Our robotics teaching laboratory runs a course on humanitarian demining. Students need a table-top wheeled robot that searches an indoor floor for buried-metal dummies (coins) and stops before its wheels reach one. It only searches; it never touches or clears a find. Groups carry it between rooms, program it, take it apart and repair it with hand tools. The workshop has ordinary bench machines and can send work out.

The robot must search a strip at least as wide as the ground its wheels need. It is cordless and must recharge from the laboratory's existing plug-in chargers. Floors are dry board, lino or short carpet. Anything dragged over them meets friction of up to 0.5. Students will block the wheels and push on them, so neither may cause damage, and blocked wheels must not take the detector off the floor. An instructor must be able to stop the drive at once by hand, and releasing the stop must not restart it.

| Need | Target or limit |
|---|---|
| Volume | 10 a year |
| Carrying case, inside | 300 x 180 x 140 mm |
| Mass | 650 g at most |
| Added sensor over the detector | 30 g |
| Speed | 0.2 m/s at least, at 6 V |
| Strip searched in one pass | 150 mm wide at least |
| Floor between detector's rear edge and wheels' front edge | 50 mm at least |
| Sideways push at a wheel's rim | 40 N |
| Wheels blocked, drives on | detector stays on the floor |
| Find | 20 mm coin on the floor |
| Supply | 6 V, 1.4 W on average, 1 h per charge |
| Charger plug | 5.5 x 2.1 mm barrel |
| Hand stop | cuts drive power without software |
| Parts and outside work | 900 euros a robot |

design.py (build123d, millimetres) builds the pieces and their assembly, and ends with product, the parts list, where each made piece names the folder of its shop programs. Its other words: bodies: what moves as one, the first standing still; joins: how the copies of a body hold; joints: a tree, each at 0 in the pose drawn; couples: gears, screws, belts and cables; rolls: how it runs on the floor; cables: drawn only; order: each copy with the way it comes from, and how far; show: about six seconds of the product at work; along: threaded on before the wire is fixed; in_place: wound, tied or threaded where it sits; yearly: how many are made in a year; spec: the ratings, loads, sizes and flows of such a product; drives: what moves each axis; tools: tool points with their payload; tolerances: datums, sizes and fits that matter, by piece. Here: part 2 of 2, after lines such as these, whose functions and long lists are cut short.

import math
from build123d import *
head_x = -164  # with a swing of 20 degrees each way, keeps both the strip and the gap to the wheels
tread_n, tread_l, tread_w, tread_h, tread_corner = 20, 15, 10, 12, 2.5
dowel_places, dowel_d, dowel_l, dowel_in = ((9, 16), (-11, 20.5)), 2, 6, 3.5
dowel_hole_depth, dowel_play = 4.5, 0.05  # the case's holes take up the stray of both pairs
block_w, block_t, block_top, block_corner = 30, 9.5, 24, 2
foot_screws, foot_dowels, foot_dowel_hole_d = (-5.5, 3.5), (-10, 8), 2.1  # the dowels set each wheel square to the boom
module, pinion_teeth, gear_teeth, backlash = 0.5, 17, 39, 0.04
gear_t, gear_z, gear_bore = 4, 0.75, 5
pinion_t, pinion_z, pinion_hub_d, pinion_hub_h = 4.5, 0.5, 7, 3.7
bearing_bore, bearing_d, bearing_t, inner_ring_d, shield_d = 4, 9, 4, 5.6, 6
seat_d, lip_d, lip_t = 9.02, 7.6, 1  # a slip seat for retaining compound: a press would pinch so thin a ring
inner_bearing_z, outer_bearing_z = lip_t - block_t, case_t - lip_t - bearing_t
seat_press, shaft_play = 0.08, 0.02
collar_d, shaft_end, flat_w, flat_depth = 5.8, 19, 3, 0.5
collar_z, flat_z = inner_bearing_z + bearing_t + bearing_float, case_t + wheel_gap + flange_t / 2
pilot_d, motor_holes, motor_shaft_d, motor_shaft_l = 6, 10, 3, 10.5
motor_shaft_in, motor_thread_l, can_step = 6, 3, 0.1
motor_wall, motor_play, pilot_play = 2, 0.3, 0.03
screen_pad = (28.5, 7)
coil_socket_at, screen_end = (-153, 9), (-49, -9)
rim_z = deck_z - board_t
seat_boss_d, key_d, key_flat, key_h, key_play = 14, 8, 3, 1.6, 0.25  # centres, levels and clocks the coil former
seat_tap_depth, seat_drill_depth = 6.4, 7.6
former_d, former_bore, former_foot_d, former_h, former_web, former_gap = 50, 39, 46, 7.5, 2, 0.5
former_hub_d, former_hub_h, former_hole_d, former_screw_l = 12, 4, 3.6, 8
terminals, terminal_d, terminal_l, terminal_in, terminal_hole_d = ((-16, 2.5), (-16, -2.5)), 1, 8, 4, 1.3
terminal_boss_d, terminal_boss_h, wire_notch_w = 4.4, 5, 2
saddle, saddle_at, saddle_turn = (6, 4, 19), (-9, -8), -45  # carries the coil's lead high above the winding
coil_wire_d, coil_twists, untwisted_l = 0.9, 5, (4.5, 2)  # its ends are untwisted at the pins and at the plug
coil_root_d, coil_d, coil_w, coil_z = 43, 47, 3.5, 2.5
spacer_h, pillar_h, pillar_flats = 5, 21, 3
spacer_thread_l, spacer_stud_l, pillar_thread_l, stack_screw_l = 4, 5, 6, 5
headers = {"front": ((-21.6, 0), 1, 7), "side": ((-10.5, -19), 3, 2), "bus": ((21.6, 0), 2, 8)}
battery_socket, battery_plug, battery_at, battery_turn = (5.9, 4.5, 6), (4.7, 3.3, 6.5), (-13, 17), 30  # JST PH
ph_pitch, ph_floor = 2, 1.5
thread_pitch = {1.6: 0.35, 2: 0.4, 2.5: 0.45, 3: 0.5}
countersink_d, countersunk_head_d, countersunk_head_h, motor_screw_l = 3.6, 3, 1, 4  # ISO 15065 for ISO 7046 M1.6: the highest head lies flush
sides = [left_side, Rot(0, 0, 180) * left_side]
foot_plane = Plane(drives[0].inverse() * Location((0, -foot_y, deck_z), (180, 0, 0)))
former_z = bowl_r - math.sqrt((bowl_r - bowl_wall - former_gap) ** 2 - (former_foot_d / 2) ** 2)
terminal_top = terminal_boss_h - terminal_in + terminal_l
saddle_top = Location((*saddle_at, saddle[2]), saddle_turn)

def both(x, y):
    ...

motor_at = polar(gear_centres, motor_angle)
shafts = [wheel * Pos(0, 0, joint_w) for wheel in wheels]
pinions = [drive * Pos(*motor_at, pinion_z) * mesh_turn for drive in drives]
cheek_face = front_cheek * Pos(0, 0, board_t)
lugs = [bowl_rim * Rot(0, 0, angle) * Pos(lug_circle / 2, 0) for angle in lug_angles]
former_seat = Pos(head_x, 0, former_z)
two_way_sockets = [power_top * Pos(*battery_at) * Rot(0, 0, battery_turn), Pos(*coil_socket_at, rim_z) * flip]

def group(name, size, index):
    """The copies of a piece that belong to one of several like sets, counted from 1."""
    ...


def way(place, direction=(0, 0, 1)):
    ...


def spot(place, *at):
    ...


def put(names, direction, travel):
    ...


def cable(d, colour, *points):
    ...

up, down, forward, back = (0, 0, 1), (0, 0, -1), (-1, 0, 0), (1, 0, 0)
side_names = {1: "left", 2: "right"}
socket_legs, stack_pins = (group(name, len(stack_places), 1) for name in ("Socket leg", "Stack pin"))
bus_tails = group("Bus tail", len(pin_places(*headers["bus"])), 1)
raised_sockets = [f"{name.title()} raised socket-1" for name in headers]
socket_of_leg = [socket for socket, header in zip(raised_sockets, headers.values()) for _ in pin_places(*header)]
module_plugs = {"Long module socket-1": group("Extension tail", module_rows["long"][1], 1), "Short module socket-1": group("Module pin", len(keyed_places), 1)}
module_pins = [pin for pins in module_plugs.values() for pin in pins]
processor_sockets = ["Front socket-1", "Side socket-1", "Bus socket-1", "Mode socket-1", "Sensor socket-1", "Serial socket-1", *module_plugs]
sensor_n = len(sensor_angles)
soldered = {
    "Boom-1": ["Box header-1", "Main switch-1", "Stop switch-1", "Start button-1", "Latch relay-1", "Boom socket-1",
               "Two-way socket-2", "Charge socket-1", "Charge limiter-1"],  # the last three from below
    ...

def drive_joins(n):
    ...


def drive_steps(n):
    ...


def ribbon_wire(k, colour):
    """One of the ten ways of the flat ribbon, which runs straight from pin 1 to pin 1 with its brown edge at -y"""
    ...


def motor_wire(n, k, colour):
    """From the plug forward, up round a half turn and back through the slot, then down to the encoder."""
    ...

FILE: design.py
def battery_wire(side, colour):
    socket, top = two_way_sockets[0] * Pos(side * ph_pitch / 2, 0), ph_floor + battery_plug[2]
    return cable(1, colour, (spot(socket, 0, 0, top), up), (spot(socket, 0, 0, top + 4), up), (spot(socket, 0, -3.4, top + 7.4), way(socket, (0, -1, 0))))


def coil_tail(side, terminal):
    """An end of the winding, led through the notch and soldered round its pin."""
    y, top = side * wire_notch_w / 4, coil_z + coil_w
    return cable(0.2, "#b4642d", (spot(former_seat, 0.5 - coil_d / 2, y, top), (0.5, 0, 1)), (spot(former_seat, -former_bore / 2, y, top + 0.5), back),
                 (spot(former_seat, terminal[0] - terminal_d / 2, terminal[1], top), (1, side, 0)))


def coil_lead_line():
    """The middle of the twisted pair: up from the pins, over the saddle, and in one short bow round the coil's axis to the plug.
    The bow carries itself, 11 or more from the winding, and lets the bowl be lowered 30 while the plug is pulled."""
    tied, (x, y) = former_seat * saddle_top, (coil_socket_at[0] - head_x, coil_socket_at[1])
    marks = [(spot(former_seat, terminals[0][0], 0, terminal_top + untwisted_l[0]), up),
             *[(spot(tied, side * saddle[0] / 2, 0, coil_wire_d), way(tied, back)) for side in (-1, 1)],
             (spot(former_seat, 1, -13, 18), (1, 0, -0.3)), (spot(former_seat, x, -3, 11.5), (0, 1, -0.35)), (spot(former_seat, x, y - 6, 10), (0, 1, 0)),
             (spot(two_way_sockets[1], 0, 0, ph_floor + battery_plug[2] + untwisted_l[1]), up)]
    return Spline([at for at, _ in marks], tangents=[Vector(heading).normalized() for _, heading in marks])


def coil_wire(side, terminal, colour):
    """One of the pair, stranded, from its pin to its contact in the plug. The twist cancels what the lead picks up from the coil, so that it can't pass for a find."""
    pin, contact = spot(former_seat, *terminal, terminal_top), spot(two_way_sockets[1], side * ph_pitch / 2, 0, ph_floor + battery_plug[2])
    line, steps, across, frames = coil_lead_line(), 6 * coil_twists, Vector(0, side, 0), []
    for at, ahead in ((line @ (k / steps), line % (k / steps)) for k in range(steps + 1)):
        across = (across - ahead * across.dot(ahead)).normalized()
        frames.append(Plane(at, across, ahead).location)
    x, y, _ = spot(frames[-1].inverse(), *contact)
    twist = 360 * coil_twists + math.degrees(math.atan2(y, x))
    strand = [frame * Rot(0, 0, twist * k / steps) * Pos(coil_wire_d / 2, 0) for k, frame in enumerate(frames)]
    lay = (0, math.radians(twist) * coil_wire_d / 2 / line.length, 1)
    return cable(coil_wire_d, colour, (pin, up), *[(spot(at, 0, 0, 0), way(at, lay)) for at in strand[1:-1]], (contact, up))


def thread(male, d, start, end, at=(0, 0)):
    return {"male": male, "d": d, "pitch": thread_pitch[d], "from": [*at, start], "to": [*at, end]}


def fit(at, d, size, **more):
    return {"at": list(at), "d": d, "size": size, **more}


made = {
    "Boom": ("FR4", "#93a89c plastic"), "Drive board": ("FR4", "#6f7d52 plastic"), "Rear cheek": ("FR4", "#6f7d52 plastic"),
    "Power board": ("FR4", "#2c4a40 plastic"), "Processor board": ("FR4", "#178a7c plastic"), "Detector board": ("FR4", "black plastic"),
    "Wheel disc": ("aluminium 6061-T6", "#9aa8b0 anodised aluminium"), "Tread": ("rubber EPDM", "black rubber"), "Hub": ("aluminium 6061-T6", "aluminium"),
    "Motor block": ("aluminium 6061-T6", "aluminium"), "Gear case": ("aluminium 6061-T6", "black anodise"),
    "Output shaft": ("alloy steel 42CrMo4", "blackened steel"), "Output gear": ("acetal (POM)", "white plastic"), "Pinion": ("brass C360", "brass"),
    "Bowl": ("PA12", "#0a6fd8 plastic"), "Coil former": ("PA12", "black plastic"),
}
standard = {
    "Hub screw": "slotted pan head screw ISO 1580 M3x6, thread lock", "Hub set screw": "ISO4026 M2.5x6, thread lock", "Pinion set screw": "ISO4026 M2x3, thread lock",
    "Motor screw": "countersunk screw ISO 7046 M1.6x4, thread lock", "Case screw": "ISO7045 M2.5x8, thread lock", "Dowel": "ISO2338 2x6", "Foot dowel": "ISO2338 2x6",
    "Foot screw": "ISO7045 M2.5x6, thread lock", "Cheek screw": "ISO7045 M2.5x6, thread lock", "Bowl screw": "TAPPING 2.2x8",
    "Lower stack screw": "ISO7045 M2x5, thread lock", "Upper stack screw": "ISO7045 M2x5, thread lock", "Post": "ISO4017 M3x25, class 10.9, thread lock", "Post nut": "ISO4032 M3",
    "Bearing outer ring": "BEARING 684", "Bearing inner ring": "BEARING 684",
}
gearmotor_name = "brushed DC gear motor 13 mm, 6 V 1.2 W, planetary gearbox 67:1, 0.3 N m, 16 N radial, with 16-count magnetic encoder and suppression capacitor"
stop_name = "latching push button switch, two changeover contacts, 32 V 0.1 A"
# Each socket of the stack is sold with its legs; where a leg passes a board, its two ends are drawn as two pieces
raised_name, long_tail_name = "raised pin socket on long legs, 2.54 pitch, 2 A", "long-tail pin socket, 2.54 pitch, 2 A"
emitter_name, receiver_name = "side-looking infrared LED 940 nm", "side-looking phototransistor 940 nm"
units = {
    "Gearmotor": (gearmotor_name, "steel", 30), "Gearmotor shaft": (gearmotor_name, "steel", 1),
    "Battery pack": ("NiMH battery pack, five 1/3 AA cells nested in a sleeve, with a keyed plug, 6 V 0.3 Ah", "#14181f plastic", 38),
    "Search coil": ("enamelled copper wire 0.2 mm, 100 turns, 0.9 mH", "copper", 4), "Coil terminal": ("solder pin, 1 x 8", "tin", 0.05),
    "Former screw": ("nylon pan head screw M3x8", "black plastic", 0.1), "Lead tie": ("nylon cable tie, 2.5 wide", "black plastic", 0.1),
    "Board spacer": ("hexagon standoff M2 x 5, male and female", "blackened steel", 0.35), "Board pillar": ("hexagon standoff M2 x 21, female", "blackened steel", 1.1),
    "Box header": ("box header DIN 41651, 10 ways, 1 A", "white plastic", 1.3), "Ribbon plug": ("IDC ribbon plug DIN 41651, 10 ways, 1 A", "black plastic", 1.2),
    "Ribbon transition": ("IDC board transition connector, 10 ways, 1 A", "black plastic", 0.9),
    "Motor choke": ("shielded choke 3.3 mH, 3 ohm, 0.4 A, 12 x 12 x 10", "#2a2a2e plastic", 5.5),
    "Motor socket": ("upright socket, 6 ways at 1.25, 1 A", "black plastic", 0.2), "Motor plug": ("keyed plug, 6 ways at 1.25, 1 A", "black plastic", 0.1),
    "Two-way socket": ("JST PH socket, 2 ways, 2 A", "black plastic", 0.15), "Two-way plug": ("JST PH plug, 2 ways, 2 A", "black plastic", 0.1),
    "Main switch": ("miniature slide switch, 12 V 1.5 A", "#e8203c plastic", 0.4), "Drive lamp": ("square LED 5 x 5, red, 20 mA", "#e8203c plastic", 0.25),
    "Stop switch": (stop_name, "black plastic", 2), "Stop button": (stop_name, "#e8203c plastic", 0.1),
    "Start button": ("push button 6 x 6, one closing contact, 12 V 0.05 A", "#18a050 plastic", 0.3),
    "Latch relay": ("signal relay, two changeover contacts, 1 A, coil 6 V 140 mW", "black plastic", 1.5),
    "Charge limiter": ("two-lead current regulator, 15 mA within 5%, 60 V", "black plastic", 0.01),
    "Serial socket": ("keyed serial and programming socket, 6 ways at 1.27", "#e8203c plastic", 0.5), "Charge socket": ("DC barrel jack 5.5 x 2.1 on three tabs, 12 V 1 A", "black plastic", 1.5),
    "Infrared receiver": (receiver_name, "black plastic", 0.06), "Receiver lead": (receiver_name, "tin", 0.01),
    "Infrared emitter": (emitter_name, "black plastic", 0.04), "Emitter lead": (emitter_name, "tin", 0.02),
    "Socket leg": (raised_name, "tin", 0.03), "Bus tail": (raised_name, "tin", 0.02), "Stack pin": (long_tail_name, "tin", 0.05), "Extension tail": (long_tail_name, "tin", 0.01),
    "Module pin": ("solder pin, 0.64 square", "tin", 0.01),
}
pin_sockets = {
    **{f"{name.title()} raised socket": raised_name for name in headers}, **{f"{name} socket": long_tail_name for name in ("Front", "Side", "Bus", "Extension")},
    **{name: f"low-profile pin socket {ways}, 2.54 pitch, 2 A"
       for name, ways in (("Boom socket", "2 x 8"), ("Mode socket", "1 x 3"), ("Sensor socket", "2 x 2"), ("Long module socket", "1 x 8"),
                          ("Short module socket", "1 x 5, one way blanked"))},
}
pieces = {
    **{name: {"folder": name.lower().replace(" ", "_"), "material": material, "finish": finish} for name, (material, finish) in made.items()},
    **{name: {"bought": size} for name, size in standard.items()},
    **{name: {"bought": unit, "finish": finish, "grams": grams} for name, (unit, finish, grams) in units.items()},
    **{name: {"bought": unit, "finish": "black plastic", "inside": "tin", "grams": 0.5} for name, unit in pin_sockets.items()},
}
pieces["Gearmotor"]["threads"] = [thread(False, 1.6, 0, -motor_thread_l, at) for at in both(motor_holes / 2, 0)]
pieces["Board spacer"].update(material="steel", threads=[thread(False, 2, 0, spacer_thread_l), thread(True, 2, spacer_h, spacer_h + spacer_stud_l)])
pieces["Board pillar"].update(material="steel", threads=[thread(False, 2, 0, pillar_thread_l), thread(False, 2, pillar_h, pillar_h - pillar_thread_l)])
pieces["Hub screw"].update(material="steel", finish="zinc steel", threads=[thread(True, 3, 0, -6)])
pieces["Motor screw"].update(material="steel", finish="zinc steel", threads=[thread(True, 1.6, -1, -motor_screw_l)])
pieces["Former screw"].update(material="PA6", threads=[thread(True, 3, 0, -former_screw_l)])
pieces["Bowl"]["threads"] = [thread(False, 3, former_z - rim_z + key_h, former_z - rim_z + key_h - seat_tap_depth)]
pieces["Bowl screw"]["finish"] = "blackened steel"

product = {
    "name": "Two-wheeled mine-search robot, table-top prototype",
    "yearly": 10,
    "pieces": pieces,
    "bodies": {
        "frame": ["Boom-1"],
        **{f"{side} wheel": [f"{name}-{n}" for name in ("Wheel disc", "Hub", "Hub set screw", "Output shaft", "Output gear")]
           + group("Tread", tread_n, n) + group("Hub screw", 3, n) + group("Bearing inner ring", 2, n) for n, side in side_names.items()},
        **{f"{side} pinion": [f"Pinion-{n}", f"Pinion set screw-{n}", f"Gearmotor shaft-{n}"] for n, side in side_names.items()},
    },
    "joins": [
        *drive_joins(1), *drive_joins(2),
        *[[part, board, "solder"] for board, parts in soldered.items() for part in parts],
        *[[part, "Coil former-1", "glue"] for part in ("Search coil-1", *group("Coil terminal", len(terminals), 1))],  # epoxy, which bears the soldering iron and beds the winding's ends too
        ["Lead tie-1", "Coil former-1", "tie"],
        ["Battery pack-1", "Power board-1", "glue"],  # double-sided tape, which peels for a new pack
        *[[leg, socket, "press"] for leg, socket in zip(socket_legs, socket_of_leg)],
        # Plugs hold by their sprung contacts and come out by hand
        *[[pin, socket, "press"] for socket, pins in module_plugs.items() for pin in pins],
        ["Ribbon plug-1", "Box header-1", "press"], *[[f"{kind} plug-{n}", f"{kind} socket-{n}", "press"] for kind in ("Two-way", "Motor") for n in (1, 2)],
    ],
    # Positive turns drive the robot head first.
    "joints": [{"name": f"{side} {part}", "type": "hinge", "on": "frame", "moves": f"{side} {part}", "at": spot(places[n - 1], 0, 0, 0), "axis": way(places[n - 1], up if n == 1 else down)}
               for part, places in (("wheel", shafts), ("pinion", pinions)) for n, side in side_names.items()],
    "couples": [{"follows": f"{side} pinion", "drive": f"{side} wheel", "ratio": -gear_teeth / pinion_teeth, "between": [f"Pinion-{n}", f"Output gear-{n}"]} for n, side in side_names.items()],
    # 67 x 39 / 17 = 154:1 at 71% efficiency; 40 rpm gives 0.26 m/s, and 16 counts a motor turn resolve 0.16 mm.
    # The motor has 4.9 mN m/A, 12 ohm, about 0.3 mH and 17 mA idle: a mean of 0.148 A gives the rated torque, and 0.167 A the peak.
    # The bridges trip at 0.183 A and rest 20 us; the 3.3 mH choke carries the current through that rest, so its mean is 0.17 A, in slow or mixed decay.
    # With the choke's 3 ohm and the wiring, 6 V gives the rated torque at up to 42 rpm. The one-wheel sweep with the payload asks 0.066 N m.
    # The head lifts at 0.22 N m. Both drives at their limit give 0.17 (0.19 with the limit 10% high), so it stays down when the wheels are held.
    # At the limit the gearhead gives 0.039 N m and its shaft bears 9.2 N.
    "drives": [{"joint": f"{side} wheel", "by": [f"Gearmotor-{n}", f"Gearmotor shaft-{n}"], "rated": 0.07, "peak": 0.08, "speed": 240} for n, side in side_names.items()],
    "rolls": {"along": forward, "wheels": [[f"{side} wheel", *group("Tread", tread_n, n)] for n, side in side_names.items()]},
    "tools": [{"on": "Bowl-1", "at": [head_x, 0, 0], "payload_kg": 0.03}],
    # Rails: BAT, 6 V from the pack through a 1.1 A resettable fuse and a reverse guard, trickle-charged from the jack through a Schottky diode and the 15 mA limiter; VSW, 6 V 0.8 A after the main switch;
    # VM, 6 V 0.4 A for the bridges and the drive lamp, after the stop's MOSFET; +3V3, 0.15 A from the regulator on the power board.
    # Motors: DRV8847 on the power board, tripping at 0.183 A each, by the bus sockets, the boom's tracks, the ribbon, a choke on the drive board and a six-way lead each.
    # Encoders: +3V3 and two channels each to the processor, by the same way. Search coil: its twisted lead, the boom and the bus sockets to the detector board.
    # Infrared pairs: switched on the power board, read by the processor through the front sockets.
    # Stop: VSW passes the button's closed contact and then the latch relay's own contact to the relay's coil, with a diode across it, and to the line that holds the MOSFET on.
    # So pressing the button, or a break in its line, cuts VM and drops the relay. Only the start button, which bridges the relay's contact, pulls it in again:
    # releasing the stop or closing the main switch starts nothing. The processor reads that line on an interrupt too, and puts the bridges to sleep.
    "cables": [
        *[ribbon_wire(k, colour) for k, colour in enumerate(("#2a1a10", "black", "black", "white", "#c8c8d0", "#1880e0", "#20a8a0", "#f5d020", "#f08020", "#e02020"))],
        *[motor_wire(n, k, colour) for n in side_names for k, colour in enumerate(("black", "#2a1a10", "#404040", "#c8a818", "#20304a", "#5a1010"))],
        battery_wire(1, "#b01818"), battery_wire(-1, "black"),
        coil_tail(1, terminals[0]), coil_tail(-1, terminals[1]), coil_wire(1, terminals[0], "#c8a818"), coil_wire(-1, terminals[1], "black"),
        # The screen wire is soldered into a hole at each end.
        cable(1.4, "#e8203c", (spot(cheek_face, *screen_pad, 0), forward), ((-35, -26, 45.5), (-1, 0.2, -0.2)), ((-44.8, -23.8, 39.3), (-1, 0, -1.1)),
              ((-48.3, -17.5, 31.8), (-0.3, 1, -0.2)), ((*screen_end, rim_z), up)),
    ],
    # Pack and motors come with their plugs on their leads, sockets with their tails, and the coil's lead is bought twisted and crimped to its plug; here these go in by themselves
    "order": [
        *drive_steps(1), *drive_steps(2),
        {"group": "drive board", "steps": [{"put": ["Drive board-1"]}, put(soldered["Drive board-1"], forward, 12)]},
        {"group": "coil", "steps": [
            {"put": ["Coil former-1"]},
            put(group("Coil terminal", len(terminals), 1), up, 8),
            {"put": ["Search coil-1"], "in_place": "wound"},
            {"put": ["Lead tie-1"], "in_place": "tied"}]},
        {"group": "bowl", "steps": [{"put": ["Bowl-1"]}, put("@coil", up, 30), put("Former screw-1", up, 30)]},
        {"group": "power board", "steps": [
            {"put": ["Power board-1"]},
            put(["Two-way socket-1", "Drive lamp-1"], up, 10),
            put(group("Infrared receiver", sensor_n, 1) + group("Receiver lead", 2 * sensor_n, 1), up, 10),
            put(group("Infrared emitter", sensor_n, 1) + group("Emitter lead", 2 * sensor_n, 1), up, 10),
            put(socket_legs + raised_sockets, up, 16),
            put(bus_tails, down, 6)]},
        {"group": "processor board", "steps": [{"put": ["Processor board-1"]}, put(processor_sockets, up, 10), put(stack_pins, down, 14)]},
        {"group": "detector", "steps": [{"put": ["Detector board-1"]}, put("Extension socket-1", up, 8), put(module_pins, down, 5)]},
        {"put": ["Boom-1"]},
        put([*soldered["Boom-1"][:-3], "Stop button-1"], up, 12),
        put(soldered["Boom-1"][-3:], down, 10),
        put("Post-1", down, 28), put("Post nut-1", up, 26),
        put(group("Board spacer", 3, 1), up, 8),
        put(group("Lower stack screw", 3, 1), down, 10),
        put("@power board", up, 30),
        put(group("Board pillar", 3, 1), up, 26),
        put("Battery pack-1", up, 26), put("Two-way plug-1", up, 8),
        put("@processor board", up, 24),
        put(group("Upper stack screw", 3, 1), up, 12),
        put("@detector", up, 10),
        put("Two-way plug-2", down, 8),
        put("@bowl", down, 14),
        put(group("Bowl screw", len(lugs), 1), up, 12),
        put("@left drive", up, 50), put(group("Foot screw", 2, 1), down, 12),
        put("@right drive", up, 50), put(group("Foot screw", 2, 2), down, 12),
        {"put": ["@drive board"], "path": [[-3, 0, 0], [0, 0, 48]]}, put(group("Cheek screw", 2, 1), forward, 10),
        put("Rear cheek-1", back, 10), put(group("Cheek screw", 2, 2), back, 10),
        put(["Motor plug-1", "Motor plug-2"], forward, 6), put("Ribbon plug-1", up, 12),
        *[step for n, side in side_names.items() for step in (put(f"@{side} rim", way(sides[n - 1]), 12), put(group("Hub screw", 3, n), way(sides[n - 1]), 10))],
    ],
    "show": [
        {"move": {"roll": 300}, "seconds": 2.2},
        {"move": {"roll": 120}, "seconds": 1.4},
        {"move": {"roll": 480}, "seconds": 2.4},
    ],
    # Seats, pilot and dowel holes of each piece are cut in one set-up; the gears' centres so stray 0.09 at most, of the 0.11 that their backlash allows.
    "tolerances": {
        "Motor block": {"general": "ISO 2768-mK", "datums": [[0, block_top - block_corner, 0], [0, 0, inner_bearing_z + bearing_t / 2]], "features": [
            fit((0, 0, inner_bearing_z + bearing_t / 2), seat_d, "JS7", position=0.02, ra=0.8), fit((*motor_at, -motor_wall / 2), pilot_d, "H7", position=0.03),
            *[fit((*at, -dowel_in / 2), dowel_d, "H7", position=0.02) for at in dowel_places],
            *[fit(spot(foot_plane.location, x, 0, -dowel_in / 2), dowel_d, "H7", position=0.05) for x in foot_dowels],
            {"at": [0, (seat_d + lip_d) / 4, inner_bearing_z], "place": 0.05}]},
        "Gear case": {"general": "ISO 2768-mK", "datums": [[0, block_top - block_corner, 0], [0, 0, outer_bearing_z + bearing_t / 2]], "features": [
            fit((0, 0, outer_bearing_z + bearing_t / 2), seat_d, "JS7", position=0.02, ra=0.8),
            *[fit((*at, dowel_in / 2), dowel_d + dowel_play, "H7", position=0.02) for at in dowel_places],
            {"at": [0, (seat_d + lip_d) / 4, outer_bearing_z + bearing_t], "place": 0.05}]},
        "Output shaft": {"general": "ISO 2768-fK", "features": [
            *[fit((0, 0, z + bearing_t / 2), bearing_bore, "h6", ra=0.8) for z in (inner_bearing_z, outer_bearing_z)],
            fit((0, 0, gear_z + gear_t / 2), gear_bore + seat_press, "js9"), fit((0, 0, flat_z + flat_w), bearing_bore - shaft_play, "js7")]},
        "Output gear": {"general": "ISO 2768-mK", "features": [fit((0, 0, gear_t / 2), gear_bore, "H9")]},
        "Pinion": {"general": "ISO 2768-mK", "features": [fit((0, 0, pinion_t / 2), motor_shaft_d, "H7")]},
        "Hub": {"general": "ISO 2768-mK", "features": [fit((0, 0, 0), bearing_bore, "H7")]},
    },
    "spec": {"grams": 490, "volts": 6, "watts": 1.4, "run_hours": 1},
}
